Our customers in vehicle and plant repair hold heavy tools at chest and head height for hours, and it wrecks their arms and backs. I'd like us to build a passive leg exoskeleton with a tool arm: a worn frame that carries the tool and takes its weight past the man into the floor, whether he stands, walks or kneels with the knee bent 120 degrees. Nothing to charge, no motors. The heaviest tool is 15 kg. The first is a 3/4 inch air impact wrench of 3.5 kg with a round nose, 88 mm across and straight for about 40 mm. Once set for a tool, the arm should float it over at least 450 mm of height with no more than 20 N on the hand. The tool has to reach 600 mm ahead of the hips, though most work is at 350. On someone with his belt at 970 mm, the wrench's square must get up to 1.8 m. He points it anywhere from straight up to level, and it stays there.

One frame gets shared across a shift, so leg length has to change without tools. In boots, the shortest fitter has his knee 530 mm and his belt 940 mm off the floor; for the tallest it's 590 and 1,040. Hips run from 340 to 390 mm wide, and boot heels are up to 94 mm wide. Keep the whole thing under 9 kg without the tool. Expect several thousand steps a day in dust, with nobody greasing the leg joints.

We'll make 100 a year. The maker is a small machine shop with a sewing bench. It puts everything together by hand, and at that number it won't be cutting any moulds.

## Design

**Where the weight goes, and where the moment goes**

The tool weighs 15 × 9.81 = 147 N. With about 50 N of frame and arm above the hips, one leg carries 200 N when the other foot is lifted. A vest with an arm would be lighter, but it leaves that weight on the wearer. So I run a strut down the outside of each leg from a waist frame to a stirrup under the boot.

Two cases are worse than plain weight. With the arm stretched out to the left, the left strut carries 147 × 993 / 410 = 356 N about the other hip, and about 400 N with the arm's own weight. With the arm straight ahead, the tool is 697 mm in front of the hips. That is 102 N m, and the arm adds some 15, so I design for 118 N m. A level tool that points ahead stands 64 mm further out and adds 9 N m, so whatever rests on the 118 below rises by 8%.

The hip pins must be free to pitch, or he cannot walk, so they cannot take that moment. A counterweight 300 mm behind him would have to weigh 40 kg. I take a stay up from the back of the frame to a plate on the shoulder blades instead. Its middle is 367 mm above the rails, so it presses with 118 / 0.367 = 320 N, and the belt pulls as much.

Stay and rear bows are 20 × 30 × 2 box tube in 6061-T6, bent soft and then aged. The arm stands on the left rail, so the moment twists the cross run of the left bow: 118,000 / (2 × 18 × 28 × 2) = 59 MPa of shear, equal to about 100 in tension. With all of it the plain stay would see 118,000 / 1,110 = 106 MPa; I allow for 140 at the screw holes, about half the yield. Rails and stay are bonded over milled tenons and screwed. The bows are only screwed to the tee, on a 20 mm pitch, so the hips can be set 370, 410 or 450 mm apart.

**Legs that lock without a lock**

Each hip has a fore-and-aft pin, a cross pin and a journal on which the strut twists. A knee with a latch would need a hand or a cable. I put the axle behind the load line instead: the shank stands 9 mm ahead of it and the thigh leans 5° forward, so the line from hip to ankle passes about 28 mm in front. Load then presses the link onto a 5 mm stop pin, and the wearer simply bends his knee once the load is off. The front lobe of the knee body is what he kneels on.

The thigh also leans inward, which tilts the knee with up to 16 N m. The 14 × 1.5 slider has 16,000 / 167 = 96 MPa in plain 7075-T6 tube. The 15 mm axle is clamped to the link by an M8 screw at 13 kN, and that face stays shut to 13,000 × 2.5 mm = 32 N m.

For length, 14 mm tubes slide in 18 mm tubes. Pins in rows of holes would give steps and weaken thin tube, so a cam lever closes a slit collar on the slider. I estimate 1,000 N of grip, still to be tested. Bronze caps keep at least 50 mm of overlap.

Common ball joints tip only 15 to 18°, and an ankle needs 30. I roll a turned stainless socket over a standard 13 mm ball stud, which then tips 33°.

**The heel leaving the floor**

Flat on the floor, the stirrup is only a foot. With the heel up, the strut hangs from the boot, 72 mm beside the heel's middle and 43 mm ahead of the back tab. That happens on every step. The back bend takes 8.6 N m of bending and 14.4 N m of twist. In 6 mm 5052-H32, 56 mm wide, this makes 26 and 23 MPa, or 47 combined; the 30 mm bar has 200 × 44 / 180 = 49 MPa where it meets the spine. Yield is 193 MPa.

The heel cage is in the same load path. A printed nylon one bears only some 17 MPa over many steps, and 200 a year do not justify a mould. I bend it from soft 4 mm 7075 and have it hardened to T6 afterwards.

**Floating 15 kg in a slim arm**

One long arm section would reach far enough, but could not bring the tool back to 350 mm. Two sections joined by a dog-leg with two upright hinges fold. Each section is a parallelogram, 180 mm long, so the tool rod stays upright, and each swings 45° up and down.

Each section has to store about 170 N × 0.255 m = 43 J. A coil spring stores about 1.5 J per cm³ of wire at best, so it needs 29 cm³ of steel; the whole body of an 18 mm gas spring is 26 cm³. Gas springs it is, 800 and 760 N. A knob and an M10 × 1 screw move each spring's foot. The springs push 30% harder when fully in, so at the far setting the first section lifts 917 × 35.7 / 175.8 = 186 N, at the near one 53 N. The foot's track leans 14° forward, which makes up for the force that the spring loses as the arm rises; lift stays within 8% of its mean. Fully lowered, the spring pushes 800 N along the track, 21 mm from the screw. Even if the screw took all of that, the relief at the top of its M10 thread, 8.6 mm across, would have 16,800 / 62 = 271 MPa.

The root hinge bears about 95 N m. Over bushes 20 mm apart that is 4.8 kN each, or 25 MPa on a PTFE-lined steel bush. A ball bearing slim enough for this hinge would be far past its static rating, so the arm's hinges run dry in lined bushes. With the elbow square, the tool twists the first section with 147 × 0.332 = 49 N m; its lower link therefore has a thick floor between its flanges.

The 14 mm stainless rod is cranked out by 140 mm and returns, so that with the tool upright the ring's centre stands 4 mm from the rod's own axis and the tool turns nearly on the spot. Its outer leg has 147 × 150 / 269 = 82 MPa with the tool level. The tilt pivot holds by two friction washers under disc springs: 12 N m, against 147 × 0.064 = 9.4.

**Making and joining it**

Blocks, links and knees are milled from 7075, pins turned, tubes sawn, plates laser-cut and bent. Only the knee covers are printed, and nothing needs a mould of its own. Cloth and foam are cut flat and sewn or glued. Buckles, ladder straps, gas springs, lined bushes and ball studs are bought. The frame has no cables or hoses; the wrench's air hose hangs from its grip, and nothing guides it.

The frame goes together first, then belt, arm bracket, stay and harness, then the legs, and the arm last. Each gas spring is pinned in at its free length with the links raised past 47°, so the lower buffer, which would stop them there, is glued in afterwards. For service, a leg comes off at its cross pin; the left one has a knob to draw it by.

**Against the brief**

- 15 kg: the static sums above stay under yield, with about 150 of 276 MPa in the stay. Fatigue at its screw holes has still to be worked out, and the collars' grip is only an estimate. To be tested with a proof load.
- Floating: 509 mm of height against 450, met. Eight per cent of the load is about 14 N on the hand, but spring friction comes on top, and 10 °C of warmth adds some 6 N until the knobs are reset: to be tested. The 3.5 kg wrench sits close to the lowest setting.
- Reach: 697 mm with the arm level and 618 at the ends of the 450 mm of height, against 600: met. At the very top and bottom of its travel the arm reaches only 592.
- Wrench square at about 1.93 m with the arm fully raised, against 1.8: met.
- Pointing: the tool tips 100° either way from upright, and level is 90°: met.
- Holding its tilt: enough on paper while the tool's weight is near the ring; the friction is to be tested. At the tightest setting, 18 N m, a 15 kg tool may have its centre 122 mm from the pivot.
- 88 mm nose: met, a 92 mm ring with two 2 mm liners, 34 mm high on the straight 40.
- Leg length: knee 512 to 612 mm and belt about 900 to 1,100 mm above the floor, without tools, for 530 to 590 and 940 to 1,040: met. Shorter shanks do not fit.
- Hips: 326, 366 or 406 mm between the pads, so the frame meets it. The belt has one length and must follow: to be tested.
- Boot heel: 98 mm between the tabs for 94, met. Higher up, the strap rivets' heads leave just 94; a boot as wide there needs flatter ones.
- Kneeling: the knee stops at 143°. The cage may touch the rear bow at about 137°. The range is met, but a bent knee is free, so the wearer's own leg has to steady the strut. At 120° the thigh leans 30° back and asks 200 × tan 30° = 115 N of him: carrying is not met. The rear stop must come at 120°, for the load to rest on; link and shank have to be worked out for it, and he then kneels no deeper. On the longest thigh it bears 200 × 0.4 × sin 30° = 40 N m. The edge that stops the knee at 143° has a lever of only 9 mm, and would be pressed with 4.4 kN.
- Standing and walking: on two straight legs the locked knees carry. On one, the weight hangs 205 mm beside the strut and tips the frame sideways with 200 × 0.205 = 41 N m. The hip gives 10° before its stop, so carrying in mid-step isn't shown: how hip, belt and harness take that must be worked out before release.
- Mass: I budgeted 6.8 kg; with the stay and the stronger arm and stirrups I expect about 7.8. Under 9, to be weighed.
- Steps: low stress by hand; the corners and rivet holes need a fatigue test.
- Dust and no greasing: the hip and knee pins run dry in lined bushes, but the struts twist in plain bronze, and the ankle balls are greased only when they are closed. To be tested.

Weak spots: 320 N on the back at full reach with the rated tool (345 if it points ahead), about half that at 350 mm, and the wearer must lean back against it. If he doesn't, he falls forward: a man of 60 kg, frame and tool weigh 83 kg together, and their centre moves 118 / (83 × 9.81) = 0.145 m ahead, about to his toes. The manual has him put one foot 300 mm in front before a heavy tool goes beyond 350 mm, and walk only with it drawn in. Whether his men can work like that is still to be asked of the buyer; if not, the arm needs a stop that shortens its reach with heavy tools. Without its tool, an arm set for 15 kg flies up at his face with 147 N, and knobs wound right back still leave about 33 N of lift. So each section has an M6 locking screw. He presses the arm down to 43° below level, and turns the screw through the upper link's flange into the root block, 22 mm from the pivot. There it holds 186 × 0.132 = 25 N m, or 1.1 kN, which bends its core with 1,100 × 3.05 / 10.7 = 314 MPa, half the yield of class 8.8. Between tool changes the two screws sit in the ring's cap, each over one of the screws that shut it, so that he has them in hand before it opens. They leave the arm only when the new tool is in and the knobs are set for it. Down there the spring presses the adjusting screw up against a plain shim. At a friction of 0.15, thread and shim together ask 800 × (0.97 + 0.66) = 1,300 N mm of him towards a heavier tool. That is 104 N at the rim of a 25 mm knob, hard on the fingers: a wider knob, or a ball bearing in the shim's place, has to be worked out and tested. Nothing but the manual makes him use the locking screws, though. That stays open: the ring needs a catch that frees its cap only when both sections are locked, and the model has none yet. A full change of setting takes 26 turns of each knob. Empty, the frame does not stand by itself.

**A knee that folds**

The model that follows still lacks the 120° stop, and that holds up its release, as do the ring's missing catch and the open question of carrying on one leg.

design.py (build123d, millimetres) builds the pieces and their assembly, and ends with product, the parts list, where each made piece names the folder of its shop programs. Its other words: bodies: what moves as one, the first standing still; joins: how the copies of a body hold; joints: a tree, each at 0 in the pose drawn; stops: copies that meet at the end of a range; loops: pins that close a linkage; couples: gears, screws, belts and cables; order: each copy with the way it comes from, and how far; show: about six seconds of the product at work; stands: false if it is held, hung or bolted down; carries: the load of its use; yearly: how many are made in a year; spec: the ratings, loads, sizes and flows of such a product; tools: tool points with their payload. Part 1 of 4:

FILE: design.py
"""Passive leg exoskeleton with a spring-balanced tool arm. The wearer faces -y, and his left is +x."""
import math
from collections import defaultdict, namedtuple
from contextlib import contextmanager
from dataclasses import dataclass, replace
from functools import cache
from typing import NamedTuple

from build123d import *


X, Y, Z = Vector(1, 0, 0), Vector(0, 1, 0), Vector(0, 0, 1)
UP, DOWN = (Align.CENTER, Align.CENTER, Align.MIN), (Align.CENTER, Align.CENTER, Align.MAX)

# ---------------------------------------------------------------- fits and fasteners
LEAD = 0.3  # lead-in of bores and shaft ends
RUN = 0.03  # what a pin is under its bush or reamed hole
BOND = 0.2  # what a glued spigot is under its tube
PRESS = 0.02  # what a hole is reamed under its dowel
END_PLAY = 0.1
PITCH = {3: 0.5, 4: 0.7, 5: 0.8, 6: 1, 8: 1.25, 10: 1.5}
CLEAR = {3: 3.4, 4: 4.5, 5: 5.5, 6: 6.6, 8: 9}
KEY = {3: 2.5, 4: 3, 5: 4, 6: 5, 8: 6}  # ISO 4762
CAP_HEAD = {4: 7, 5: 8.5, 6: 10, 8: 13}
BUTTON_HEAD = {4: (7.6, 2.2, 2.5), 5: (9.5, 2.75, 3), 6: (10.5, 3.3, 4), 8: (14, 4.4, 5), 10: (17.5, 5.5, 6)}  # ISO 7380: across, high, key
BUTTON_FLANGE = {5: (11.8, 1), 6: (13.6, 1.2), 8: (17.8, 1.5), 10: (21.9, 2)}  # ISO 7380-2: across, thick
SUNK_HEAD = 6.72  # ISO 10642 M3
BUSH_FLANGE = 1  # of the PTFE-lined steel bushes; their seats are chamfered by as much
PIN_D, PIN_BUSH_D, PIN_BUSH_L, PIN_KEY = 8, 10, 5.5, 4  # of hips and lift links; a bush ends 2 short of the slot in a lift block
KEY_PLAY, KEY_DEPTH = 0.05, 0.7  # of the pins' hexagon sockets; the depth as a share of the key


class Rivet(NamedTuple):
    """A solid rivet, and the ISO 7093 washer that keeps its head off cloth or plastic."""
    d: float
    hole: float
    head: tuple  # across, high
    washer: tuple  # bore, outside, thick


BELT_RIVET, BUCKLE_RIVET, STRAP_RIVET = Rivet(3, 3.1, (5.2, 1.8), (3.2, 9, 0.8)), Rivet(4, 4.1, (7, 2.4), (4.3, 12, 1)), Rivet(5, 5.1, (8.8, 3), (5.3, 15, 1))
CAGE_RIVET, RIVET_RELIEF = BUCKLE_RIVET, 1  # what a pad is cut larger than a washer

# ---------------------------------------------------------------- waist frame
WAIST_Z = 974  # middle of the rails above the floor
HIP_X = 205
RAIL_W, RAIL_H, RAIL_R, RAIL_FRONT, RAIL_REAR = 20, 30, 2, 60, 24
# The tenons of rails and stay are bonded with toughened epoxy, and screwed. The tipping moment puts a mean 2 to 3 MPa on the bonds, 106 in the bow and 139 in the stay.
TENON_L, TENON_R, TENON_SCREWS, TENON_WINDOW = 72, 1, (38, 78), (26, 12)  # the window lightens it, between the screws
BOW_WALL, BOW_LEG, BOW_R = 2, 76, 60
BOW_BACK, TENON_W, TENON_H = RAIL_REAR + BOW_LEG + BOW_R, RAIL_W - 2 * BOW_WALL - BOND, RAIL_H - 2 * BOW_WALL - BOND
BOW_END, TEE_HALF, TEE_SCREWS = 40, 105, (30, 50, 70, 90)  # the two bows slide on the tee, for hips 370, 410 or 450 apart
# The rated tool at full reach tips the frame with 118 N m. The stay leads that to the shoulder blades: 320 N there, and as much on the belt.
TEE_TOP, STAY_FOOT, STAY_SCREWS, STAY_BENDS, STAY_TOP = 92, 20, (35, 70), (100, 260), 400
BACK_PLATE_W, BACK_PLATE_H, BACK_PLATE_T, BACK_SCREWS = 200, 65, 2.5, (350, 385)
BACK_WINDOW, STAY_PLUG_L, STAY_PLUG_CAP, STAY_PLUG_STEM = (40, 88, 37), 57, 6, 12  # the plate's windows: from, to and high
HIP_SCREWS = (-10, 10)
BRACKET_SCREWS = (-51, -31)

# ---------------------------------------------------------------- hip
SADDLE_L, SADDLE_TOP, SADDLE_WALL = 36, 7, 4
SADDLE_UNDER = -RAIL_H / 2 - SADDLE_WALL
ABDUCTION_DROP, FLEXION_DROP = 28, 22  # rail to the fore-and-aft pin, and on to the cross pin
ABDUCTION_RANGE, FLEXION_RANGE = (-10, 30), (-30, 110)
KNUCKLE_W, FORK_GAP, EYE_W = 26, 12, 9.8
KNUCKLE_EAR_R, KNUCKLE_FLOOR, KNUCKLE_ROOF = 8, 8.5, 11  # floor and roof of the forks are the stops
HIP_PIN_HEAD, HIP_PIN_FLATS = (12, 2), 10
PULL_KNOB = ((4, 4), (6, 7))  # on the left cross pin: neck and knob, across and long
HEAD_EYE_R, HEAD_NECK, HEAD_L, HEAD_BLANK_D = 10, 21, 32, 27
JOURNAL_D, SLEEVE_L, SLEEVE_FLANGE = 12, 42, 2

OUTER_D, OUTER_WALL, OUTER_L = 18, 1, 200
SLIDER_D, SLIDER_WALL, SLIDER_L = 14, 1.5, 230
ANKLE_TUBE_D, ANKLE_TUBE_WALL, ANKLE_TUBE_L, ANKLE_TUBE_LAP = 16, 0.9, 180, 60
OUTER_BORE, SLIDER_BORE, ANKLE_BORE = OUTER_D - 2 * OUTER_WALL, SLIDER_D - 2 * SLIDER_WALL, ANKLE_TUBE_D - 2 * ANKLE_TUBE_WALL
SPIGOT_L, CROSS_PIN_D, CROSS_PIN_AT = 22, 3, 11  # spring pins; jig-drilled from the faces that butt, tube and spigot are drilled through together after bonding
GUIDE_D, GUIDE_LAP, GUIDE_FLOOR = 15.8, 50, 2  # the lap is the least that a slider stands in its tube
COLLAR_D, COLLAR_NECK_D, COLLAR_UP, COLLAR_DOWN, COLLAR_SLIT, COLLAR_PLAY, COLLAR_EDGE = 24, 22, 16, 20, 2, 0.05, 0.8
COLLAR_EAR, COLLAR_TIPS, COLLAR_PARTING = COLLAR_NECK_D / 2, (18, 16.5), (-3, 2)  # the cut between the bands: its middle and width
COLLAR_SCREW, COLLAR_STUD = (12.5, 8), (10.5, -12)  # out from the tube's axis, above the step
# A collar holds about 1000 N. Its strut carries 200 N under the rated tool, and 400 N with the arm stretched out sideways.
CAM_R, CAM_THROW, CAM_PAST, CAM_OPEN, CAM_RANGE = 6.5, 1, 10, 90, 113  # greased, and shut past its dead centre by 40 N at the tip, it pulls 900 N
CAM_SEAT_R, CAM_SEAT = 9, 1  # the hollow in the ear that it turns in
LEVER_W, LEVER_T, LEVER_TIP = 12, 3.5, (19.5, 205)  # the tip stands off the collar for a finger: radius and angle
CAM_AT = Vector(COLLAR_STUD[0], COLLAR_EAR - CAM_SEAT + CAM_R + CAM_THROW * math.cos(math.radians(CAM_PAST)), COLLAR_STUD[1])
BARREL_D, CAM_STUD_L, CAM_SAW_D = 7, 40, 40
THIGH_OUT = (SLEEVE_L + END_PLAY + BUTTON_HEAD[8][1] + GUIDE_FLOOR + SLIDER_L - SLEEVE_FLANGE - OUTER_L - COLLAR_DOWN, SLIDER_L - GUIDE_LAP - COLLAR_DOWN)
SHANK_OUT = (0, SLIDER_L - GUIDE_LAP - COLLAR_DOWN - ANKLE_TUBE_LAP)  # bare slider below the collar: least and most

# ---------------------------------------------------------------- knee: origin on the axle; outlines give forward and up
KNEE_T, KNEE_EDGE, KNEE_R, KNEE_LOBE = 17, 3, 15, (26, -7, 20)  # the wearer kneels on the lobe
SHANK_AHEAD, SHANK_BELOW, KNEE_NECK_R = 9, 35, 6
KNEE_WINDOW = ((15, -19, 3.5), (34, -19, 9), (34, 3, 9), (15, 3, 3.5))
AXLE_D, KNEE_BUSH_D, KNEE_BUSH_L, KNEE_BUSH_FLANGE = 15, 17, 9, 23  # plain bushes, as the leaning thigh tilts the joint with up to 16 N m
KNEE_STOP, KNEE_STOP_D, KNEE_STOP_L = (4, 21), 5, 40  # outward, forward
KNEE_LINK_T, KNEE_LINK_EDGE, KNEE_RECESS = 8, 2, 1.5
THIGH_FOOT = Vector(9.5, -11, 28)  # where the thigh's slider ends
THIGH_LEAN = (5, 6)  # forward, so that load locks the knee, and inward
OVERHANG_Z, KNEE_NOSE = 16.5, (21, 19, 2.5)
KNEE_RANGE = 143
AXLE_HEAD, AXLE_KEY, AXLE_PILOT = (19, 1.2), 8, 3  # an M8 screw clamps its end to the link with 13 kN; that face stays shut to 32 N m
COVER_T, COVER_INSET, COVER_SCREWS = 3.5, 2, ((39, -8), (9, -19))

# ---------------------------------------------------------------- cuff
CUFF_BELOW = 101  # the top of the shank tube to the clamp
CLAMP_H, CLAMP_D, CLAMP_FACE, CLAMP_FACE_W, CLAMP_SLIT, CLAMP_EAR, CLAMP_SCREW_X = 12, 25, 15, 32, 3, 8, 14
CUFF_SCREWS = (-11, 11)
CUFF_SHELL_T, CUFF_SHELL_W, CUFF_SHELL_WRAP = 2, 50, 40
CUFF_W, CUFF_FLAT, CUFF_R, CUFF_WRAP, CUFF_END, CUFF_BUCKLE_AT = 60, 17, 57, 130, 34, 17
PAD_T, WEB_T, BINDING_W = 8, 1.5, 4.5
# Cuffs and insteps have ratchet buckles with their own moulded ladder straps. The most that an instep strap pulls, 260 N, puts 20 MPa on a tooth.
LADDER_W, LADDER_T, LADDER_PITCH, LADDER_TOOTH, LADDER_PLAY = 19, 3.5, 4, (3.2, 14, 1.3), 0.5  # a saw tooth: long, across and deep
CUFF_TEETH, CUFF_TAIL, INSTEP_TEETH = range(-14, 13), 45, range(-7, 12)  # counted from the pawl; for calves of 325 to 435 round
RATCHET_L, RATCHET_W, RATCHET_H, RATCHET_BASE, RATCHET_BED, RATCHET_WINDOW, PAWL_AT = 34, 26, 16, 1.5, 4, (21, 13), 14.5
BUCKLE_RIVETS, HOLDER_L, HOLDER_H, HOLDER_ROOF = (-6.5, 6.5), 26, 8, 2  # the holder takes the cuff strap's fixed end

# ---------------------------------------------------------------- ankle and stirrup: origin on the floor under the ball; -x is inward on the left foot
BALL_D, BALL_Z, BALL_STUD, BALL_NECK, BALL_HEX, BALL_THREAD = 13, 48, 13, 6.5, (11, 5), 16.5  # ball stud DIN 71803 C13, M8
ANKLE_RANGE = {"tilt": [-12, 12], "lean": [-30, 30], "turn": [-20, 20]}
CUP_D, CUP_H, CUP_TAPER, CUP_TOP, CUP_NECK = 19, 10, 4, 29, (13, 10)  # the socket, from the ball's centre up to the tube; its neck, across and long
CUP_LIP, CUP_WRAP, CUP_SEAT = 1.2, 27, 118  # the rim is rolled so many degrees under the ball, which then tips 33 any way
CUP_SHANK, CUP_HOLLOW, CUP_PIN_AT = 58, (11, 56), 50
# With the heel up, the strut hangs from the boot by bar, spine, back tab, cage and instep strap. The side tabs only centre the sole.
SOLE_T, STIRRUP_T, TAB_R, BACK_TAB_R, STIRRUP_K = 3, 6, 9, 12, 0.43  # thicknesses and inside radii
HEEL_X, HEEL_W, HEEL_BACK, HEEL_BAR, SPINE_W = -72, 98, 40, (-18, 12), 56  # it takes a work boot; bar and spine lie under the heel
SPINE_FILLET = HEEL_BACK - BACK_TAB_R - HEEL_BAR[1]  # it runs from the bar right up to the back bend
SPINE_WAIST, TAB_RELIEF = 5, 32  # from the heel's middle: in to the spine's edge at the front, and out to the side tab's relief
TAB_Y, TAB_W, TAB_TOP, TAB_HOLE, BACK_TAB_TOP = -30, 12, 31, 5, 80
FOOT_L, FOOT_W, FOOT_TOE, FOOT_RIB, FOOT_RIB_T, FOOT_SCREWS = 40, 16, 3, 22, 5, (-13, 13)
FOOT_H = BALL_Z - BALL_STUD - SOLE_T - STIRRUP_T
CAGE_T, CAGE_HALF, CAGE_EYE, CAGE_UNDER, CAGE_TOP = 4, 50, (-30, 50), 14, 88  # the sheet's thickness
CAGE_R = CAGE_HALF - SPINE_W / 2  # its back is flat where it lies on the tab
CAGE_WINDOWS = (((-16, 52, 2), (8, 52, 2), (3, 66, 2)), ((18, 54, 6), (41, 42, 5), (41, 75, 5), (12, 66, 5)))  # corners: back along the wall, up, radius
CAGE_RIVETS, HEEL_WINDOW = [(x, z) for x in (-18, 18) for z in (32, 72)], (40, 72, 20)  # through back tab and cage: from, to and wide
INSTEP_RISE, INSTEP_LEG, INSTEP_R, INSTEP_WRAP, INSTEP_TAIL, STRAP_END = 50, 26, 50, 145, 85, 10

# ---------------------------------------------------------------- belt and harness, about the middle of the waist frame
PLATE_T, PLATE_W, SHELL_T = 2, 40, 2
BELT_X, BELT_BACK, BELT_FRONT = HIP_X - RAIL_W / 2 - PLATE_T, 117, -129
BELT_BACK_R, BELT_SIDE = 95, 22
BELT_BENDS = ((2 * BELT_SIDE, -30, 100), (16, -40, 70))  # from the rail forward: run, angle, radius
BELT_END, BELT_EDGES, BELT_END_EDGES = 25, (-42, 40), (-35, 19)
BELT_RIVETS, HIP_BAY = (-12, 12), 21  # the bay clears the hip's knuckle
BELT_SPACER, BELT_SPACER_FLANGE = (9, 1.8), (15, 1)  # across and long
BELT_STRAP_W, BELT_STRAP_Z, BELT_BUCKLE_X, KEEPER_AT = 50, -8, -12, 64
BELT_TAILS = {1: (104, 33, 172), -1: (106, 35, 218)}  # buckle to the fold, its skew, the tail's length
HEM, HEM_R = 10, WEB_T / 2  # the tails' ends are turned over
BELT_BUCKLE = dict(strap=50, width=57, thick=10, socket=51, plug=33, bar=5)
CHEST_BUCKLE = dict(strap=20, width=26, thick=7.5, socket=27, plug=17, bar=3, whistle=(5, 7))
CHEST_Z, CHEST_BUCKLE_X, CHEST_END_X, CHEST_TAIL = 441, -41, 112, 215
SHOULDER_W, SHOULDER_TIP_W, SHOULDER_STRAP_W, SHOULDER_SEAM = 75, 42, 25, 4
# the faces that the left pad lies on, from the back to the chest: a point on its middle line, the normal, the radius that leads to it
SHOULDER = (((92, BELT_BACK, 440), (0, 1, 0), 0), ((126, 20, 537), (0.2, 0, 1), 75), ((128, -66, 507), (0.1, -0.68, 0.73), 70), ((131, -108, CHEST_Z - 10), (0, -1, 0.17), 45))
SHOULDER_ROOT, SHOULDER_TIP = (60, BELT_BACK, 335), (154, -127, 320)
YOKE_TOP, YOKE_HALF, YOKE_STEM, YOKE_FOOT = STAY_TOP, 118, 25, 60
RING_WIRE, RING_W, RING_LEG, HANGER_Y, HANGER_Z, HANGER_L = 3, 30, 5, 0, 47, 26
HOOK_WIRE, HOOK_NECK, HOOK_L, ADJUSTER_AT = 3.5, 17, 41, 24

# ---------------------------------------------------------------- spring arm: origin on a section's upper root pivot, x along its reach
REACH, PIVOT_GAP, LIFT_RANGE = 180, 50, 45
CHANNEL_W, CHANNEL_H, CHANNEL_WEB, CHANNEL_END_R, CHANNEL_EDGE = 36, 21, 3, 9, 0.5
WEB_BACK, WEB_END, WEB_CORNER = 11, 9, 5.5  # from a pivot to the full depth, and to the end of the web
WEB_IN = CHANNEL_H - CHANNEL_END_R - CHANNEL_WEB  # pivot to the inside of the web
FLOOR_FROM = (45, 24)  # the torsion link's thick floor ends so far from its root and far pivots
BLOCK_W, BLOCK_SLOT, BLOCK_R, SLOT_R = 26, 13, 8.5, 5.5
CHANNEL_IN = BLOCK_W + 2 * (BUSH_FLANGE + END_PLAY)
BUFFER_SPAN, BUFFER_GIVE = (14, 30), 2.5  # rubber in the links' webs, from the root pivot; it lands on the root block's nose and gives so many degrees
BUFFER_T, RISE_BUFFER_T = 3, 6  # in the upper and the lower link; without the thick one a section rises 56.5 degrees, to take its gas spring
LINK_PIN_HEAD = (11, 1.5)
# While the tool is changed, a screw through the upper link's flange holds each section down. Any longer, it would reach the gas spring's rod.
LOCK_SCREW, LOCK_AT, LOCK_DROP = (6, 12), (22, -1), 43  # its place on the link, from the root pivot, and the degrees below level
# Lift is the spring's force over its length, times (drop + lead x tan(lift)) of its foot. The foot's track leans forward,
# so that the lead makes up for the force that the spring loses as the arm rises: the lift stays within 8% of its mean.
TRACK_LEAN = 14
TRACK = Rot(0, -TRACK_LEAN, 0)  # the frame of the adjuster, in which the next five lines are measured
ANCHOR_X, ANCHOR_TRAVEL, ANCHOR_D = -1, (10.5, 36.5), 6  # the gas spring's foot, ahead of and below the upper pivot
SCREW_X, SCREW_D, SCREW_PITCH, SCREW_END, SCREW_JOURNAL, SCREW_COLLAR = -22, 10, 1, -46, 6, (11.5, 2)
SLOT_BACK, SLOT_TOP, BRIDGE_FRONT, BRIDGE_UNDER, BRIDGE_TOP, BRIDGE_SEAT_D = -28.5, 4.5, -14, 6.5, 11.5, 12.5
CARRIER_W, CARRIER_R, CARRIER_NUT, CARRIER_HEELS, CARRIER_TOE, CARRIER_FORK = BLOCK_SLOT - 0.2, 6, 12.8, (-14, 10), -9, 5.4
KNOB_STUD, KNOB_PIN, KNOB_PIN_AT, SCREW_RELIEF, SCREW_CORES = 8, (1.5, 8), 5.5, 2, (8.6, 3.9)
THRUST_T, THRUST_BEARING, THRUST_RACE = 1, (6, 12, 4.5), 1.4  # a shim under the bridge, a ball bearing F6-12M on it
GAS_TUBE_D, GAS_ROD_D, GAS_NECK, GAS_BODY, GAS_ROD_L, GAS_EYE_T = 18, 8, 20, 102, 117, 5
GAS_TUBE_EYE, GAS_ROD_EYE = (16, 10), (12, 6.1)  # across and bore
# At the heaviest setting a spring works between 149.5 and 203.2, buffers squashed; so one that is 2 over its length doesn't bottom.
GAS_LENGTH, GAS_STROKE, GAS_NEWTONS = 205, 60, (800, 760)  # level, the sections lift 53 to 186 and 50 to 177 N: tools of 3.4 to 16 kg
BRASS_D, BRASS_L, BRASS_SPIGOT = 12, (BLOCK_SLOT - GAS_EYE_T) / 2 - END_PLAY, (GAS_TUBE_EYE[1] + 0.04, 2.4)


class Hinge(NamedTuple):
    """An upright hinge: a bushed tongue between two lugs, and a pin from above."""
    d: float
    bush: tuple  # outside, length, flange
    tongue_h: float
    tongue_r: float
    head: tuple
    key: float
    screw: tuple

    @property
    def gap(self):
        return self.tongue_h + 2 * (BUSH_FLANGE + END_PLAY)

    @property
    def height(self):
        return self.gap + 2 * LUG_T


LUG_T, LUG_WALL, ROOT_BACK = 8, 15, -37
SWING = Hinge(16, (18, 12, 24), 29.8, 13, (20, 2), 8, (10, 16))  # it bears 95 N m
ELBOW = Hinge(12, (14, 12, 20), 22.8, 10, (16, 2), 6, (8, 12))  # 55 N m
END_FRONT, END_SLOT, END_WAIST = 13, 7.5, (4, 20)  # the waist clears the gas spring: behind the pivots, and its radius
ELBOW_AT = Vector(END_FRONT + LUG_WALL, 0, ELBOW.height / 2 - PIVOT_GAP - BLOCK_R)
WALL_CORNER = math.hypot(LUG_WALL, BLOCK_W / 2), math.degrees(math.atan2(BLOCK_W / 2, LUG_WALL))  # a tongue stops on it
ELBOW_RANGE = 180 - WALL_CORNER[1] - math.degrees(math.asin(ELBOW.tongue_r / WALL_CORNER[0]))
DOG_LEG, DOG_LEG_KNEES = Vector(76, 0, 55), (17, 30)
ARM_AT = Vector(196, -105, (RAIL_H + SWING.tongue_h) / 2)  # the root hinge on the waist frame
SWING_RANGE, BRACKET_GRIP = (-50, 130), 13
SOCKET_X, SOCKET_TOP, SOCKET_D, SOCKET_FLOOR, SOCKET_FLANGE, ROD_DEPTH = 24, -6, 18, 6, (22, 2), 45

# ---------------------------------------------------------------- rod and tool clamp: heights above the rod's foot
ROD_D, ROD_BEND_R, ROD_CRANK, ROD_HEIGHTS, ROD_END = 14, 28, 140, (133, 222, 540), 89
EYE_BALL_D, EYE_NECK, PIVOT_D, PIVOT_EYE_W, EYE_PIN_D, EYE_PIN_L = 25, (16, 17, 21), 12, 12, 10, 95  # the neck: across, and where it tapers
STUD_PILOT, STUD_PIN_D, STUD_FLANGE, STUD_SQUARE, STUD_SCREW = (10, 20), 4, (22, 3), 10, (6, 12)
# The eye turns between two friction washers. Drawn at 2000 N, they hold 12 N m; the rated tool asks 9.4 at most, and the screw sets 3 to 18.
FRICTION_T, KEYED_T, DISC_SPRING, DISC_FITTED = 1, 4, (10.2, 20, 1.1), 1.33  # two pairs of discs, each disc 1.55 high when free
TAKE_UP, PRESSURE_WASHER = 1.5, (10.5, 20, 2)  # the screw can follow so much wear before anything lands on the stud; ISO 7089 M10
TILT_RANGE, TILT_STOP_D, TILT_STOP_L, TILT_STOP_AT, TILT_SECTOR_R, TILT_GROOVE = 100, 4, 12, 13.5, 14.5, 6
RING_AT = Vector(75, 0, 64)  # from the pivot
RING_D, RING_BORE, RING_H, RING_GAP, RING_EAR, RING_SCREW, RING_SEAT = 108, 92, 34, 1, {-1: (14, 58), 1: (22, 58)}, (52, 6), 9  # the cap's ears are the deeper
LOCK_STOW = (17.5, 51.5)  # between tool changes the arm's locking screws stand here, over the heads of two of the ring's screws
JAW_W, JAW_H, JAW_BACK, JAW_TIP, JAW_SLIT, JAW_SEAT, JAW_SCREW, PINCH_X = 34, 32, 12, -16, 3, 4, (11, 9.5), -10
LINER_T, LINER_W, LINER_WRAP = 2, 32, 170
TOOL_NOSE_D, TOOL_BODY_D, TOOL_GRIP_Z, TOOL_GRIP_L = 88.2, 96, -98, 168

# ---------------------------------------------------------------- the pose
WAIST_ROLL = 2
Leg = namedtuple("Leg", "side hand abduction flexion twist thigh_out collars cuff toe_out")
LEGS = (Leg("left", 1, 0.7, -3.5, 53, 108, (170, 0), 12, 15), Leg("right", -1, 5.5, -6, 14, 78, (180, 170), 15, 25))
ARM_SWING, LIFTS, ELBOWS, ROD_SWIVEL, TOOL_TILT, GRIP_TURN = 14.5, (17, 38), (90, 71.5), -67.5, 10, 4
ANCHOR_DROPS = (12, 11)  # each section is set to float the wrench


# ================================================================ sketch, hole and folding features
def polar(radius, degrees):
    return Vector(radius * math.cos(math.radians(degrees)), radius * math.sin(math.radians(degrees)))


def rounded(*corners):
    """A face through corners (x, y), or (x, y, radius) where they are filleted."""
    points, ends, edges = [Vector(c[0], c[1]) for c in corners], [], []
    for k, point in enumerate(points):
        radius = corners[k][2] if len(corners[k]) > 2 else 0
        back, on = (points[k - 1] - point).normalized(), (points[(k + 1) % len(points)] - point).normalized()
        half = math.radians(back.get_angle(on)) / 2
        ends.append((point + back * (radius / math.tan(half)), point + on * (radius / math.tan(half))))
        if radius:
            edges.append(Edge.make_three_point_arc(ends[k][0], point + (back + on).normalized() * (radius / math.sin(half) - radius), ends[k][1]))
    edges += [Edge.make_line(ends[k - 1][1], ends[k][0]) for k in range(len(points)) if (ends[k - 1][1] - ends[k][0]).length > 1e-6]
    return Face(Wire(edges))


def tangent(first, second):
    """The outward direction, in degrees, of the line that leaves one circle (x, y, radius) for the next, anticlockwise."""
    dx, dy = second[0] - first[0], second[1] - first[1]
    return math.degrees(math.atan2(dy, dx) - math.acos((first[2] - second[2]) / math.hypot(dx, dy)))


def wrapped(*circles):
    """A face inside a line drawn anticlockwise round circles (x, y, radius); 0 is a corner, a negative radius a hollow."""
    edges = []
    for k, (x, y, radius) in enumerate(circles):
        last = circles[k - 1]
        enter, leave = tangent(last, circles[k]), tangent(circles[k], circles[(k + 1) % len(circles)])
        edges.append(Edge.make_line(Vector(last[:2]) + polar(last[2], enter), Vector(x, y) + polar(radius, enter)))
        if radius:
            sweep = (leave - enter) % 360 - 360 * (radius < 0)
            edges.append(Edge.make_three_point_arc(*(Vector(x, y) + polar(radius, enter + sweep * share) for share in (0, 0.5, 1))))
    return Face(Wire(edges))


@dataclass(frozen=True)
class Drilling:
    """A hole from its mouth. kind: drill, flat (flat floor), ream, bore (bored to a flat floor) or tap. head: a counterbore (across, deep)."""
    kind: str
    at: tuple
    into: Vector
    d: float
    depth: float
    through: bool = False
    head: tuple = None
    pitch: float = None
    lead: float = LEAD

    @property
    def thread(self):
        return self.pitch or PITCH[self.d]

    @property
    def pilot(self):
        """The drill that opens it, and how deep that cuts its full size."""
        if self.kind == "tap":
            return math.ceil((self.d - self.thread) * 10 - 1e-6) / 10, self.depth + 3 * self.thread * (not self.through)
        if self.kind == "ream":
            return round(self.d, 1) - (0.2 if self.d <= 13 else 0.25), self.depth + (not self.through)
        return math.floor(4 * self.d - 2) / 4 if self.kind == "bore" else self.d, self.depth

    def mirrored(self):
        return replace(self, at=(-self.at[0], *self.at[1:]), into=Vector(-self.into.X, self.into.Y, self.into.Z))

    def solid(self):
        r, (core, deep) = self.d / 2, self.pilot
        lead = self.lead if self.kind in ("ream", "bore") else 0
        mouth = [(self.head[0] / 2, 0), (self.head[0] / 2, self.head[1]), (r, self.head[1])] if self.head else [(r + lead, 0), (r, lead)]
        if self.through:
            floor = [(r, self.depth - lead), (r + lead, self.depth), (0, self.depth)]
        elif self.kind in ("flat", "bore"):
            floor = [(r, self.depth), (0, self.depth)]
        else:
            floor = [(r, self.depth), (core / 2, self.depth), (core / 2, deep), (0, deep + 0.3 * core)]
        section = Wire.make_polygon([(x, 0, z) for x, z in dict.fromkeys([(0, 0), *mouth, *floor])])
        return Plane(self.at, z_dir=self.into) * Solid.revolve(Face(section), 360, Axis.Z)


def drilled(holes):
    return [hole.solid() for hole in holes]


def end_edges(part, ends=(0, -1)):
    """The rims at the low (0) and high (-1) end of a turned piece."""
    return [edge for end in ends for edge in part.edges().filter_by(GeomType.CIRCLE).group_by(Axis.Z)[end]]


Bend = namedtuple("Bend", "start across angle radius allowance reach before")


class Folded:
    """A flat blank that is bent about straight lines. Its base lies `lift` above `plane`; layers with the same bends nest."""

    def __init__(self, plane, thickness, lift=0, k=0.5):
        self.base, self.thickness, self.lift, self.k, self.chains = plane.offset(lift).location, thickness, lift, k, []
        self.restart()

    def restart(self, heading=X, spot=(0, 0)):
        """Begins another run of bends from the base."""
        self.frame, self.heading, self.spot = self.base, heading, Vector(spot)
        self.chains.append([])
        return self

    def fold(self, run, angle, inside, skew=0, reach=400):
        """After `run` along the heading, bends up by `angle` about a line that is skewed from square."""
        start, across = self.spot + self.heading * run, self.heading.rotate(Axis.Z, skew)
        allowance = math.radians(abs(angle)) * (inside + self.k * self.thickness)
        bend = Bend(start, across, angle, inside, allowance, reach, self.frame)
        self.chains[-1].append(bend)
        self.frame, self.spot = self.bent(bend), start + self.heading * (allowance / across.dot(self.heading))
        return self

    def bent(self, bend, share=1):
        """The frame of the blank after a bend, or after a share of it."""
        axis = Axis(bend.start + Z * (self.thickness + bend.radius if bend.angle > 0 else -bend.radius), bend.across.cross(Z))
        return bend.before * Pos(axis.position) * Location((0, 0, 0), axis.direction, bend.angle * share) * Pos(-axis.position - bend.across * (bend.allowance * share))

    def over(self, point):
        """The frame of the blank at a point of the last run of bends."""
        frame = self.base
        for bend in self.chains[-1]:
            share = (point - bend.start).dot(bend.across) / bend.allowance
            frame = self.bent(bend, min(share, 1)) if share > 0 else frame
        return frame

    def turn(self, run, angle, radius, skew=0):
        """The same, with the radius of the face that `lift` is measured from."""
        return self.fold(run, angle, radius - self.lift - self.thickness if angle > 0 else radius + self.lift, skew)

    def onto(self, plane, radius):
        """Bends over to lie on another plane, whose origin is further on."""
        point, normal = self.local(plane.offset(self.lift).origin), self.local(self.frame.position + plane.z_dir) - self.local(self.frame.position)
        across = Vector(normal.X, normal.Y).normalized()
        across *= math.copysign(1, across.dot(self.heading))
        angle = math.degrees(math.atan2(-normal.dot(across), normal.Z))
        setback = (radius - math.copysign(1, angle) * self.lift) * math.tan(math.radians(abs(angle)) / 2)
        run = (point - self.spot).dot(normal) / self.heading.dot(normal) - setback / across.dot(self.heading)
        return self.turn(run, angle, radius, math.degrees(math.atan2(self.heading.cross(across).Z, self.heading.dot(across))))

    def local(self, point):
        return (self.frame.inverse() * Pos(point)).position

    def flat(self, point):
        """Where a point over the last face lies in the blank."""
        return Vector(self.local(point).X, self.local(point).Y)

    def run_to(self, point):
        return (self.flat(point) - self.spot).dot(self.heading)

    def here(self, run=0, height=0):
        """A frame on the last face: x along the heading, z through the stock from its base."""
        return self.frame * Plane(self.spot + self.heading * run + Z * height, self.heading, Z).location

    def zone(self, bend, blank):
        """The part of the blank that lies in a bend, rolled round its axis."""
        along, t = Z.cross(bend.across), self.thickness
        corners = [Vector(v) - bend.start for v in blank.vertices()]
        ends = [sorted(c.dot(along) for c in corners if abs(c.dot(bend.across) - s) < 1e-4) for s in (0, bend.allowance)]
        axis = Axis(bend.start + Z * (t + bend.radius if bend.angle > 0 else -bend.radius), bend.across.cross(Z) * math.copysign(1, bend.angle))

        def section(share):
            a, b = (bend.start + along * (ends[0][k] + (ends[1][k] - ends[0][k]) * share) for k in (0, -1))
            return Wire.make_polygon([a, b, b + Z * t, a + Z * t]).rotate(axis, abs(bend.angle) * share)

        if all(abs(ends[0][k] - ends[1][k]) < 1e-5 for k in (0, -1)):
            return Solid.revolve(Face(section(0)), abs(bend.angle), axis)
        steps = max(4, round(abs(bend.angle) / 15))
        return Solid.make_loft([section(k / steps) for k in range(steps + 1)])

    def opening(self, window):
        """The room of a window that reaches into the last run of bends; its walls stand square to the sheet."""
        shares, middle = [k / 8 for k in range(9)], Plane(self.over(window.center()) * Pos(window.center()))
        rays = [[Axis(self.over(point) * Pos(point)) for point in edge.positions(shares)] for edge in window.outer_wire().order_edges()]
        rims = [Wire([Edge.make_spline([middle.offset(height).intersect(ray) for ray in row], parameters=shares) for row in rays]) for height in (-2 * self.thickness, 2 * self.thickness)]
        return Solid.make_loft(rims, ruled=True)

    def solid(self, blank):
        def between(bend, near, far):
            along = Z.cross(bend.across) * bend.reach
            a, b = bend.start + bend.across * near, bend.start + bend.across * far
            return Face(Wire.make_polygon([a - along, b - along, b + along, a + along]))

        faces, solids = [(self.base, blank)], []
        for chain in self.chains:
            parent = 0
            for bend in chain:
                frame, face = faces[parent]
                solids.append(frame * self.zone(bend, face & between(bend, 0, bend.allowance)))
                faces[parent] = frame, face - between(bend, 0, 2000)
                faces.append((self.bent(bend), face & between(bend, bend.allowance, 2000)))
                parent = len(faces) - 1
        solids += [frame * Solid.extrude(flat, Z * self.thickness) for frame, face in faces if face for flat in face.faces()]
        return solids[0].fuse(*solids[1:], tol=1e-4) if len(solids) > 1 else solids[0]


def band(start, end, width, corner=0):
    """The blank of a straight strap."""
    side = Z.cross((Vector(end) - Vector(start)).normalized()) * (width / 2)
    return rounded(*((p.X, p.Y, corner) for p in (Vector(start) - side, Vector(end) - side, Vector(end) + side, Vector(start) + side)))


def punched(blank, d, *centres):
    return blank.cut(*(Pos(centre) * Face(Wire.make_circle(d / 2)) for centre in centres)).face()


def formed(fold, blank):
    with BuildPart() as piece:
        add(fold.solid(blank))
    return piece.part


def hexagon(across, z0, z1):
    with BuildPart(mode=Mode.PRIVATE) as prism:
        with BuildSketch(Plane.XY.offset(z0)):
            RegularPolygon(across / 2, 6, major_radius=False)
        extrude(amount=z1 - z0)
    return prism.part


def other_hand(left):
    with BuildPart() as right:
        add(left)
        mirror(about=Plane.YZ, mode=Mode.REPLACE)
    return right.part


# ================================================================ waist frame
RAIL_HOLES = [*(Drilling("tap", (RAIL_W / 2, y, 0), -X, 5, RAIL_W, True) for y in HIP_SCREWS),
              *(Drilling("tap", (TENON_W / 2, y, 0), -X, 5, TENON_W, True) for y in TENON_SCREWS),
              *(Drilling("tap", (0, y, RAIL_H / 2), -Z, 8, 19) for y in BRACKET_SCREWS)]  # the rails are alike; the arm stands on the left one
BOW_PATH = [(HIP_X, RAIL_REAR, 0), (HIP_X, BOW_BACK, 0), (BOW_END, BOW_BACK, 0)]
BOW_HOLES = [*(Drilling("drill", (HIP_X + RAIL_W / 2, y, 0), -X, CLEAR[5], BOW_WALL, True) for y in TENON_SCREWS),
             *(Drilling("drill", (x, BOW_BACK + RAIL_W / 2, 0), -Y, CLEAR[5], BOW_WALL, True) for x in TEE_SCREWS[1:3])]
TEE_HOLES = [Drilling("tap", (x, TENON_W / 2, z), -Y, 5, TENON_W, True) for x, z in (*((way * x, 0) for way in (1, -1) for x in TEE_SCREWS), *((0, z) for z in STAY_SCREWS))]
STAY_FRONT = BELT_BACK + SHELL_T + BACK_PLATE_T
STAY_PATH = [(0, BOW_BACK, STAY_FOOT), (0, BOW_BACK, STAY_BENDS[0]), (0, STAY_FRONT + RAIL_W / 2, STAY_BENDS[1]), (0, STAY_FRONT + RAIL_W / 2, STAY_TOP)]
STAY_HOLES = [*(Drilling("drill", (0, BOW_BACK + RAIL_W / 2, z), -Y, CLEAR[5], BOW_WALL, True) for z in STAY_SCREWS),
              *(Drilling("drill", (0, STAY_FRONT, z), Y, CLEAR[5], BOW_WALL, True) for z in BACK_SCREWS)]
STAY_PLUG_HOLES = [Drilling("tap", (0, -TENON_W / 2, z - STAY_TOP), Y, 5, TENON_W, True) for z in BACK_SCREWS]
TENON_EDGE = 0.8


@cache
def make_side_rail():
    with BuildPart() as rail:
        with BuildSketch(Plane.XZ.offset(-RAIL_REAR)):
            RectangleRounded(RAIL_W, RAIL_H, RAIL_R)
        extrude(amount=RAIL_REAR + RAIL_FRONT)
        with BuildSketch(Plane.XZ.offset(-RAIL_REAR)):
            RectangleRounded(TENON_W, TENON_H, TENON_R)
        extrude(amount=-TENON_L)
        chamfer(rail.faces().sort_by(Axis.Y)[-1].edges(), TENON_EDGE)
        with BuildSketch(Plane.YZ):
            with Locations((sum(TENON_SCREWS) / 2, 0)):
                SlotOverall(*TENON_WINDOW)
        extrude(amount=RAIL_W, both=True, mode=Mode.SUBTRACT)
        add(drilled(RAIL_HOLES), mode=Mode.SUBTRACT)
    return rail.part


def bent_box(points, narrow, holes):
    """The frame's box tube along a path; its narrow side lies along `narrow` at the start."""
    with BuildPart() as piece:
        with BuildLine() as path:
            FilletPolyline(*points, radius=BOW_R)
        with BuildSketch(Plane(points[0], narrow, Vector(points[1]) - Vector(points[0]))):
            RectangleRounded(RAIL_W, RAIL_H, RAIL_R)
            Rectangle(RAIL_W - 2 * BOW_WALL, RAIL_H - 2 * BOW_WALL, mode=Mode.SUBTRACT)
        sweep(path=path.line)
        add(drilled(holes), mode=Mode.SUBTRACT)
    return piece.part


@cache
def make_rear_bow():
    """One quarter turn, from a rail to the tee; turned over, it is the right one."""
    return bent_box(BOW_PATH, X, BOW_HOLES)


@cache
def make_back_stay():
    return bent_box(STAY_PATH, Y, STAY_HOLES)


def flat_tenon(half, holes):
    """A plate that fills the box tube; half: the corners of its outline on one side of the middle."""
    with BuildPart() as plate:
        with BuildSketch(Plane.XZ):
            add(rounded(*half, *((-x, z, r) for x, z, r in half[::-1])))
        extrude(amount=TENON_W / 2, both=True)
        chamfer([edge for way in (0, -1) for edge in plate.faces().sort_by(Axis.Y)[way].edges()], TENON_EDGE)
        add(drilled(holes), mode=Mode.SUBTRACT)
    return plate.part


@cache
def make_frame_tee():
    half = TENON_H / 2
    return flat_tenon([(TEE_HALF, -half, 2), (TEE_HALF, half, 2), (half, half, 6), (half, TEE_TOP, 2)], TEE_HOLES)


@cache
def make_stay_plug():
    """Shuts the stay's top, and is the nut of the back plate's screws."""
    stem, cap = STAY_PLUG_STEM / 2, TENON_H / 2
    return flat_tenon([(stem, -STAY_PLUG_L, 2), (stem, stem - cap - STAY_PLUG_CAP, 6), (cap, -STAY_PLUG_CAP, 2), (cap, 2, 2)], STAY_PLUG_HOLES)


def back_plate():
    middle, (near, far, high) = STAY_TOP - BACK_PLATE_H / 2, BACK_WINDOW
    blank = band((-BACK_PLATE_W / 2, middle), (BACK_PLATE_W / 2, middle), BACK_PLATE_H, 20).cut(*(band((way * near, middle), (way * far, middle), high, 8) for way in (1, -1))).face()
    return Folded(Plane((0, BELT_BACK + SHELL_T, 0), -X, Y), BACK_PLATE_T), punched(blank, CLEAR[5], *((0, z) for z in BACK_SCREWS))


@cache
def make_back_plate():
    return formed(*back_plate())


# ================================================================ hip
HIP_BLOCK_HOLES = [Drilling("ream", (0, EYE_W / 2, -ABDUCTION_DROP), -Y, PIN_BUSH_D, EYE_W, True, lead=BUSH_FLANGE),
                   *(Drilling("drill", (RAIL_W / 2 + SADDLE_WALL, y, 0), -X, CLEAR[5], SADDLE_WALL, True) for y in HIP_SCREWS)]
KNUCKLE_HOLES = [Drilling("ream", (0, KNUCKLE_W / 2, 0), -Y, PIN_D, KNUCKLE_W, True),
                 Drilling("ream", (KNUCKLE_W / 2, 0, -FLEXION_DROP), -X, PIN_D, KNUCKLE_W, True)]
HEAD_EYE = Drilling("ream", (EYE_W / 2, 0, 0), -X, PIN_BUSH_D, EYE_W, True, lead=BUSH_FLANGE)
HEAD_THREAD = Drilling("tap", (0, 0, -HEAD_L - SLEEVE_L - END_PLAY), Z, 8, 14)
HIP_PIN_THREAD = Drilling("tap", (0, 0, -KNUCKLE_W - END_PLAY), Z, 5, 12)


@cache
def make_hip_block():
    """A saddle on the rail. The two flats of its lug are the stops of abduction."""
    inner, outer, top, under = -RAIL_W / 2, RAIL_W / 2 + SADDLE_WALL, RAIL_H / 2 + SADDLE_TOP, SADDLE_UNDER
    adduct, abduct = ABDUCTION_RANGE
    apex = polar(KNUCKLE_FLOOR / math.cos(math.radians(abduct - adduct) / 2), (abduct + adduct) / 2 - 90) - Y * ABDUCTION_DROP
    flat = lambda x, angle: (x, apex.Y + (x - apex.X) * math.tan(math.radians(angle)), 1)
    with BuildPart() as block:
        with BuildSketch(Plane.XZ):
            add(rounded((inner, under), (outer, under), (outer, top, 5), (inner, top, 2)))
        extrude(amount=SADDLE_L / 2, both=True)
        with BuildSketch(Plane.XZ):
            add(rounded((inner, under), flat(inner, adduct), (apex.X, apex.Y, 14), flat(outer - 2, abduct), (outer, under)))
        extrude(amount=EYE_W / 2, both=True)
        Box(RAIL_W, SADDLE_L, RAIL_H + END_PLAY, mode=Mode.SUBTRACT)
        add(drilled(HIP_BLOCK_HOLES), mode=Mode.SUBTRACT)
    return block.part


@cache
def make_hip_knuckle():
    """Two forks at right angles; the origin is on the fore-and-aft pin."""
    half, roof = KNUCKLE_W / 2, KNUCKLE_ROOF - FLEXION_DROP
    with BuildPart() as knuckle:
        with BuildSketch(Plane.XZ):
            add(wrapped((0, 0, KNUCKLE_EAR_R), (-half, -KNUCKLE_FLOOR, 0), (-half, -2 * FLEXION_DROP, 0), (half, -2 * FLEXION_DROP, 0), (half, -KNUCKLE_FLOOR, 0)))
        extrude(amount=half, both=True)
        with BuildSketch(Plane.YZ):
            add(wrapped((0, -FLEXION_DROP, HEAD_EYE_R), (half, roof, 0), (half, half, 0), (-half, half, 0), (-half, roof, 0)))
        extrude(amount=half, both=True, mode=Mode.INTERSECT)
        with Locations((0, 0, -KNUCKLE_FLOOR)):
            Box(KNUCKLE_W, FORK_GAP, KNUCKLE_W, align=UP, mode=Mode.SUBTRACT)
        with Locations((0, 0, roof)):
            Box(FORK_GAP, KNUCKLE_W, KNUCKLE_W, align=DOWN, mode=Mode.SUBTRACT)
        add(drilled(KNUCKLE_HOLES), mode=Mode.SUBTRACT)
    return knuckle.part


@cache
def hip_head_blank():
    with BuildPart() as blank:
        with Locations((0, 0, HEAD_EYE_R + 1)):
            Cylinder(HEAD_BLANK_D / 2, HEAD_NECK + HEAD_EYE_R + 0.5, align=DOWN)
        with Locations((0, 0, -HEAD_L)):
            Cylinder(OUTER_D / 2, HEAD_L, align=UP)
            Cylinder((JOURNAL_D - RUN) / 2, SLEEVE_L + END_PLAY, align=DOWN)  # the strut twists on it
        chamfer(end_edges(blank, [0]), LEAD)
        add(HEAD_THREAD.solid(), mode=Mode.SUBTRACT)
    return blank.part


@cache
def make_hip_head():
    """The strut's eye. Its throat stops flexion and its horn extension, both on the roof of the knuckle's fork."""
    back, forward = FLEXION_RANGE
    throat = Vector(-KNUCKLE_W / 2, KNUCKLE_ROOF).rotate(Axis.Z, forward)
    horn, relief, root = Vector(5, KNUCKLE_ROOF - 1.5).rotate(Axis.Z, back), 3.2, OUTER_D / 2 - 1.5
    hollow = throat + polar(relief, tangent((0, 0, HEAD_EYE_R), (throat.X, throat.Y, 0))) + polar(1, -70)
    with BuildPart() as head:
        add(hip_head_blank())
        with Locations((0, 0, -HEAD_NECK)):
            Box(HEAD_BLANK_D + 1, HEAD_BLANK_D + 1, 2 * HEAD_L, align=UP, mode=Mode.SUBTRACT)
        with BuildSketch(Plane.YZ):
            add(wrapped((0, 0, HEAD_EYE_R), (hollow.X, hollow.Y, -relief), (-root, -HEAD_NECK, 0), (root, -HEAD_NECK, 0), (root + 0.8, relief - HEAD_NECK, -relief), (horn.X, horn.Y, 1.5)))
        extrude(amount=EYE_W / 2, both=True)
        add(HEAD_EYE.solid(), mode=Mode.SUBTRACT)
    return head.part


def key_pilot(head, key):
    """The hole under a broached socket, with room for the chips."""
    return Drilling("drill", (0, 0, head[1]), -Z, key + 2 * KEY_PLAY, KEY_DEPTH * key + 1)

def headed_pin(d, length, head, thread, key=None):
    """The head's underside is at z = 0. The far end is tapped for the retaining screw, and a key in the head holds against it."""
    with BuildPart() as pin:
        Cylinder(head[0] / 2, head[1], align=UP)
        Cylinder(d / 2, length, align=DOWN)
        chamfer(end_edges(pin), LEAD)
        add(thread.solid(), mode=Mode.SUBTRACT)
        if key:
            add([key_pilot(head, key).solid(), hexagon(key + KEY_PLAY, head[1] - KEY_DEPTH * key, head[1])], mode=Mode.SUBTRACT)
    return pin.part


@cache
def make_hip_pin():
    return headed_pin(PIN_D - RUN, KNUCKLE_W + END_PLAY, HIP_PIN_HEAD, HIP_PIN_THREAD, PIN_KEY)


@cache
def flexion_pin_blank():
    with BuildPart() as pin:
        add(headed_pin(PIN_D - RUN, KNUCKLE_W + END_PLAY, HIP_PIN_HEAD, HIP_PIN_THREAD))
        for d, length in PULL_KNOB:
            with BuildSketch(pin.faces().sort_by(Axis.Z)[-1]):
                Circle(d / 2)
            extrude(amount=length)
        chamfer(end_edges(pin, [-1]), 1)
    return pin.part


@cache
def make_flexion_pin():
    """A spanner holds its head. Once its screw is out, it is drawn by its knob to take the leg off."""
    with BuildPart() as pin:
        add(flexion_pin_blank())
        Box(HIP_PIN_FLATS, 2 * HIP_PIN_HEAD[0], 4 * KNUCKLE_W, mode=Mode.INTERSECT)
    return pin.part


SLEEVE_BORE = Drilling("ream", (0, 0, -SLEEVE_L), Z, JOURNAL_D, SLEEVE_L, True)


@cache
def make_twist_sleeve():
    with BuildPart() as sleeve:
        Cylinder(OUTER_D / 2, SLEEVE_FLANGE, align=DOWN)
        Cylinder((OUTER_BORE - BOND) / 2, SLEEVE_L, align=DOWN)
        chamfer(end_edges(sleeve), LEAD)
        add(SLEEVE_BORE.solid(), mode=Mode.SUBTRACT)
    return sleeve.part


# ================================================================ telescopes; every tube hangs from z = 0
def cross_hole(d, z):
    return Drilling("drill", (0, -d / 2, z), Y, CROSS_PIN_D, d, True)


SHANK_TUBE_HOLE = cross_hole(OUTER_D, -CROSS_PIN_AT)
SLIDER_HOLE = cross_hole(SLIDER_D, CROSS_PIN_AT - SLIDER_L)
ANKLE_TUBE_HOLES = [cross_hole(ANKLE_TUBE_D, z) for z in (CROSS_PIN_AT - ANKLE_TUBE_LAP, CUP_PIN_AT - ANKLE_TUBE_L)]
GUIDE_BORE = Drilling("bore", (0, 0, -GUIDE_LAP), Z, SLIDER_D + BOND / 2, GUIDE_LAP, lead=0.15)
COLLAR_BORES = [Drilling("bore", (0, 0, COLLAR_UP), -Z, OUTER_D + COLLAR_PLAY, COLLAR_UP), Drilling("bore", (0, 0, 0), -Z, SLIDER_D + COLLAR_PLAY, COLLAR_DOWN + 1)]
COLLAR_HOLES = [Drilling("tap", (COLLAR_SCREW[0], -COLLAR_EAR, COLLAR_SCREW[1]), Y, 4, 2 * COLLAR_EAR, True),
                Drilling("drill", (COLLAR_SCREW[0], -COLLAR_EAR, COLLAR_SCREW[1]), Y, CLEAR[4], COLLAR_EAR - COLLAR_SLIT / 2, True),
                Drilling("drill", (COLLAR_STUD[0], -COLLAR_EAR, COLLAR_STUD[1]), Y, CLEAR[4], 2 * COLLAR_EAR, True)]
LEVER_BORE = Drilling("ream", (0, 0, LEVER_W / 2), -Z, BARREL_D, LEVER_W, True)
CAM_SAW_AT = Vector(CAM_SAW_D / 2 - 1, 0).rotate(Axis.Z, -CAM_OPEN / 2)
BARREL_THREAD = Drilling("tap", (0, -BARREL_D / 2, 0), Y, 4, BARREL_D, True)


def tube(d, wall, length, *holes):
    with BuildPart() as piece:
        with BuildSketch():
            Circle(d / 2)
            Circle(d / 2 - wall, mode=Mode.SUBTRACT)
        extrude(amount=-length)
        for hole in holes:
            add(hole.solid(), mode=Mode.SUBTRACT)
    return piece.part


@cache
def make_thigh_tube():
    return tube(OUTER_D, OUTER_WALL, OUTER_L)


@cache
def make_shank_tube():
    return tube(OUTER_D, OUTER_WALL, OUTER_L, SHANK_TUBE_HOLE)


@cache
def make_thigh_slider():
    return tube(SLIDER_D, SLIDER_WALL, SLIDER_L, SLIDER_HOLE)


def make_shank_slider():
    return make_thigh_slider()


@cache
def make_ankle_tube():
    return tube(ANKLE_TUBE_D, ANKLE_TUBE_WALL, ANKLE_TUBE_L, *ANKLE_TUBE_HOLES)


@cache
def make_guide_cap():
    """Over the slider's top: it runs in the outer tube, and lands on the collar's step before the two can part."""
    with BuildPart() as cap:
        with Locations((0, 0, GUIDE_FLOOR)):
            Cylinder(GUIDE_D / 2, GUIDE_FLOOR + GUIDE_LAP, align=DOWN)
        chamfer(end_edges(cap, [-1]), 0.8)
        chamfer(end_edges(cap, [0]), 0.15)
        add(GUIDE_BORE.solid(), mode=Mode.SUBTRACT)
    return cap.part


@cache
def collar_blank():
    (upper, lower), corner = COLLAR_TIPS, 1.5
    ears = lambda tip: [(tip - corner, way * (COLLAR_EAR - corner), corner) for way in (-1, 1)]
    with BuildPart() as blank:
        with BuildSketch():
            add(wrapped((0, 0, COLLAR_D / 2), (COLLAR_D / 4, -COLLAR_EAR, 0), *ears(upper), (COLLAR_D / 4, COLLAR_EAR, 0)))
        extrude(amount=COLLAR_UP)
        with BuildSketch():
            add(wrapped((0, 0, COLLAR_NECK_D / 2), *ears(lower)))
            with Locations((COLLAR_STUD[0], COLLAR_EAR - CAM_SEAT + CAM_SEAT_R)):
                Circle(CAM_SEAT_R, mode=Mode.SUBTRACT)
        extrude(amount=-COLLAR_DOWN)
        chamfer([edge for end in (0, -1) for edge in blank.faces().sort_by(Axis.Z)[end].edges()], COLLAR_EDGE)
    return blank.part


@cache
def make_collar():
    """Two slit bands: a screw shuts the upper on the outer tube, the cam the lower on the slider."""
    with BuildPart() as collar:
        add(collar_blank())
        add(drilled(COLLAR_BORES + COLLAR_HOLES), mode=Mode.SUBTRACT)
        with Locations((COLLAR_D / 2, 0, 0)):
            Box(COLLAR_D, COLLAR_SLIT, 3 * COLLAR_DOWN, mode=Mode.SUBTRACT)
        with Locations((COLLAR_D / 2, 0, COLLAR_PARTING[0])):
            Box(COLLAR_D, 2 * COLLAR_D, COLLAR_PARTING[1], mode=Mode.SUBTRACT)
    return collar.part


@cache
def make_cam_lever():
    """The origin is on the barrel. The tail lies round the collar when it is shut."""
    middle, inside, throat = Vector(-CAM_AT.X, -CAM_AT.Y), COLLAR_NECK_D / 2 + 0.02, 3.5
    cam, tip = polar(CAM_THROW, -90 + CAM_PAST), middle + polar(*LEVER_TIP)
    hollow = cam + polar(CAM_R + throat + 0.05, -120)
    with BuildPart() as lever:
        with BuildSketch():
            add(wrapped((cam.X, cam.Y, CAM_R), (middle.X, middle.Y, inside + LEVER_T), (tip.X, tip.Y, LEVER_T / 2), (middle.X, middle.Y, -inside), (hollow.X, hollow.Y, -throat)))
        extrude(amount=LEVER_W / 2, both=True)
        add(LEVER_BORE.solid(), mode=Mode.SUBTRACT)
        with Locations(CAM_SAW_AT):
            Cylinder(CAM_SAW_D / 2, CLEAR[4], mode=Mode.SUBTRACT)  # the stud swings in it
    return lever.part


@cache
def cam_barrel_blank():
    with BuildPart() as blank:
        Cylinder((BARREL_D - 2 * RUN) / 2, LEVER_W)
        chamfer(end_edges(blank), LEAD)
    return blank.part


@cache
def make_cam_barrel():
    with BuildPart() as barrel:
        add(cam_barrel_blank())
        add(BARREL_THREAD.solid(), mode=Mode.SUBTRACT)
    return barrel.part


# ================================================================ knee, drawn for the left leg
SIDE_VIEW = Plane((0, 0, 0), -Y, -X)  # forward and up; its normal points inward
SHANK_TOP = Pos(0, -SHANK_AHEAD, -SHANK_BELOW)
THIGH_AXIS = Pos(THIGH_FOOT) * Rot(THIGH_LEAN[0], -THIGH_LEAN[1], 0)
LINK_IN = KNEE_T / 2 + BUSH_FLANGE + END_PLAY
LINK_OUT = LINK_IN + KNEE_LINK_T
KNEE_BODY_HOLES = [Drilling("ream", (-KNEE_T / 2, 0, 0), X, KNEE_BUSH_D, KNEE_T, True, lead=BUSH_FLANGE),
                   *(Drilling("tap", (-KNEE_T / 2, -u, z), X, 3, 7) for u, z in COVER_SCREWS),
                   Drilling("ream", (KNEE_STOP[0], -KNEE_STOP[1], OVERHANG_Z), -Z, KNEE_STOP_D - PRESS, KNEE_STOP_L, lead=0),
                   Drilling("drill", (0, -SHANK_AHEAD - OUTER_D / 2, -SHANK_BELOW - CROSS_PIN_AT), Y, CROSS_PIN_D, OUTER_D, True)]
KNEE_LINK_HOLES = [Drilling("drill", (LINK_IN, 0, 0), X, CLEAR[8], KNEE_LINK_T - KNEE_RECESS, True),
                   Drilling("bore", (LINK_IN, 0, 0), X, AXLE_D, AXLE_PILOT),
                   Drilling("drill", tuple((THIGH_AXIS * Pos(0, -SLIDER_D / 2, CROSS_PIN_AT)).position), Plane(THIGH_AXIS).y_dir, CROSS_PIN_D, SLIDER_D, True)]
AXLE_L = 2 * LINK_IN + AXLE_PILOT
AXLE_THREAD = Drilling("tap", (0, 0, -AXLE_L), Z, 8, 15)
KNEE_NECKS = [(SHANK_AHEAD + way * (OUTER_D / 2 + KNEE_NECK_R), z - SHANK_BELOW, -KNEE_NECK_R) for way, z in ((-1, 10), (1, -1))]


def knee_outline(end):
    """The heart of the knee body, with a square tang down to `end`."""
    return wrapped((0, 0, KNEE_R), KNEE_NECKS[0], (SHANK_AHEAD - OUTER_D / 2, end, 0), (SHANK_AHEAD + OUTER_D / 2, end, 0), KNEE_NECKS[1], KNEE_LOBE)


@cache
def knee_body_blank():
    with BuildPart() as blank:
        with BuildSketch(SIDE_VIEW):
            add(knee_outline(-SHANK_BELOW - SPIGOT_L - KNEE_EDGE))
        extrude(amount=KNEE_T / 2, both=True)
        fillet([edge for face in blank.faces().filter_by(Axis.X) for edge in face.edges()], KNEE_EDGE)
        with BuildSketch(SIDE_VIEW):
            add(rounded(*KNEE_WINDOW))
        extrude(amount=KNEE_T, both=True, mode=Mode.SUBTRACT)
    return blank.part


@cache
def make_left_knee_body():
    with BuildPart() as body:
        add(knee_body_blank())
        with Locations(SHANK_TOP):
            Box(3 * OUTER_D, 3 * OUTER_D, 2 * SPIGOT_L, align=DOWN, mode=Mode.SUBTRACT)
            Cylinder((OUTER_BORE - BOND) / 2, SPIGOT_L, align=DOWN)
        chamfer(body.faces().sort_by(Axis.Z)[0].edges(), 0.5)
        add(drilled(KNEE_BODY_HOLES), mode=Mode.SUBTRACT)
    return body.part


@cache
def make_right_knee_body():
    return other_hand(make_left_knee_body())


def knee_link_outline():
    """The teardrop, with a square tang along the thigh."""
    foot, half = Vector(-THIGH_FOOT.Y, THIGH_FOOT.Z), SLIDER_D / 2
    spot = lambda across, along: tuple(foot + Vector(across, along).rotate(Axis.Z, -THIGH_LEAN[0]))[:2]
    top = SPIGOT_L + KNEE_LINK_EDGE + 1
    return wrapped((0, 0, KNEE_R), KNEE_NOSE, (*spot(half + KNEE_NECK_R, 1), -KNEE_NECK_R), (*spot(half, top), 0), (*spot(-half, top), 0), (*spot(-half - KNEE_NECK_R, 1), -KNEE_NECK_R))
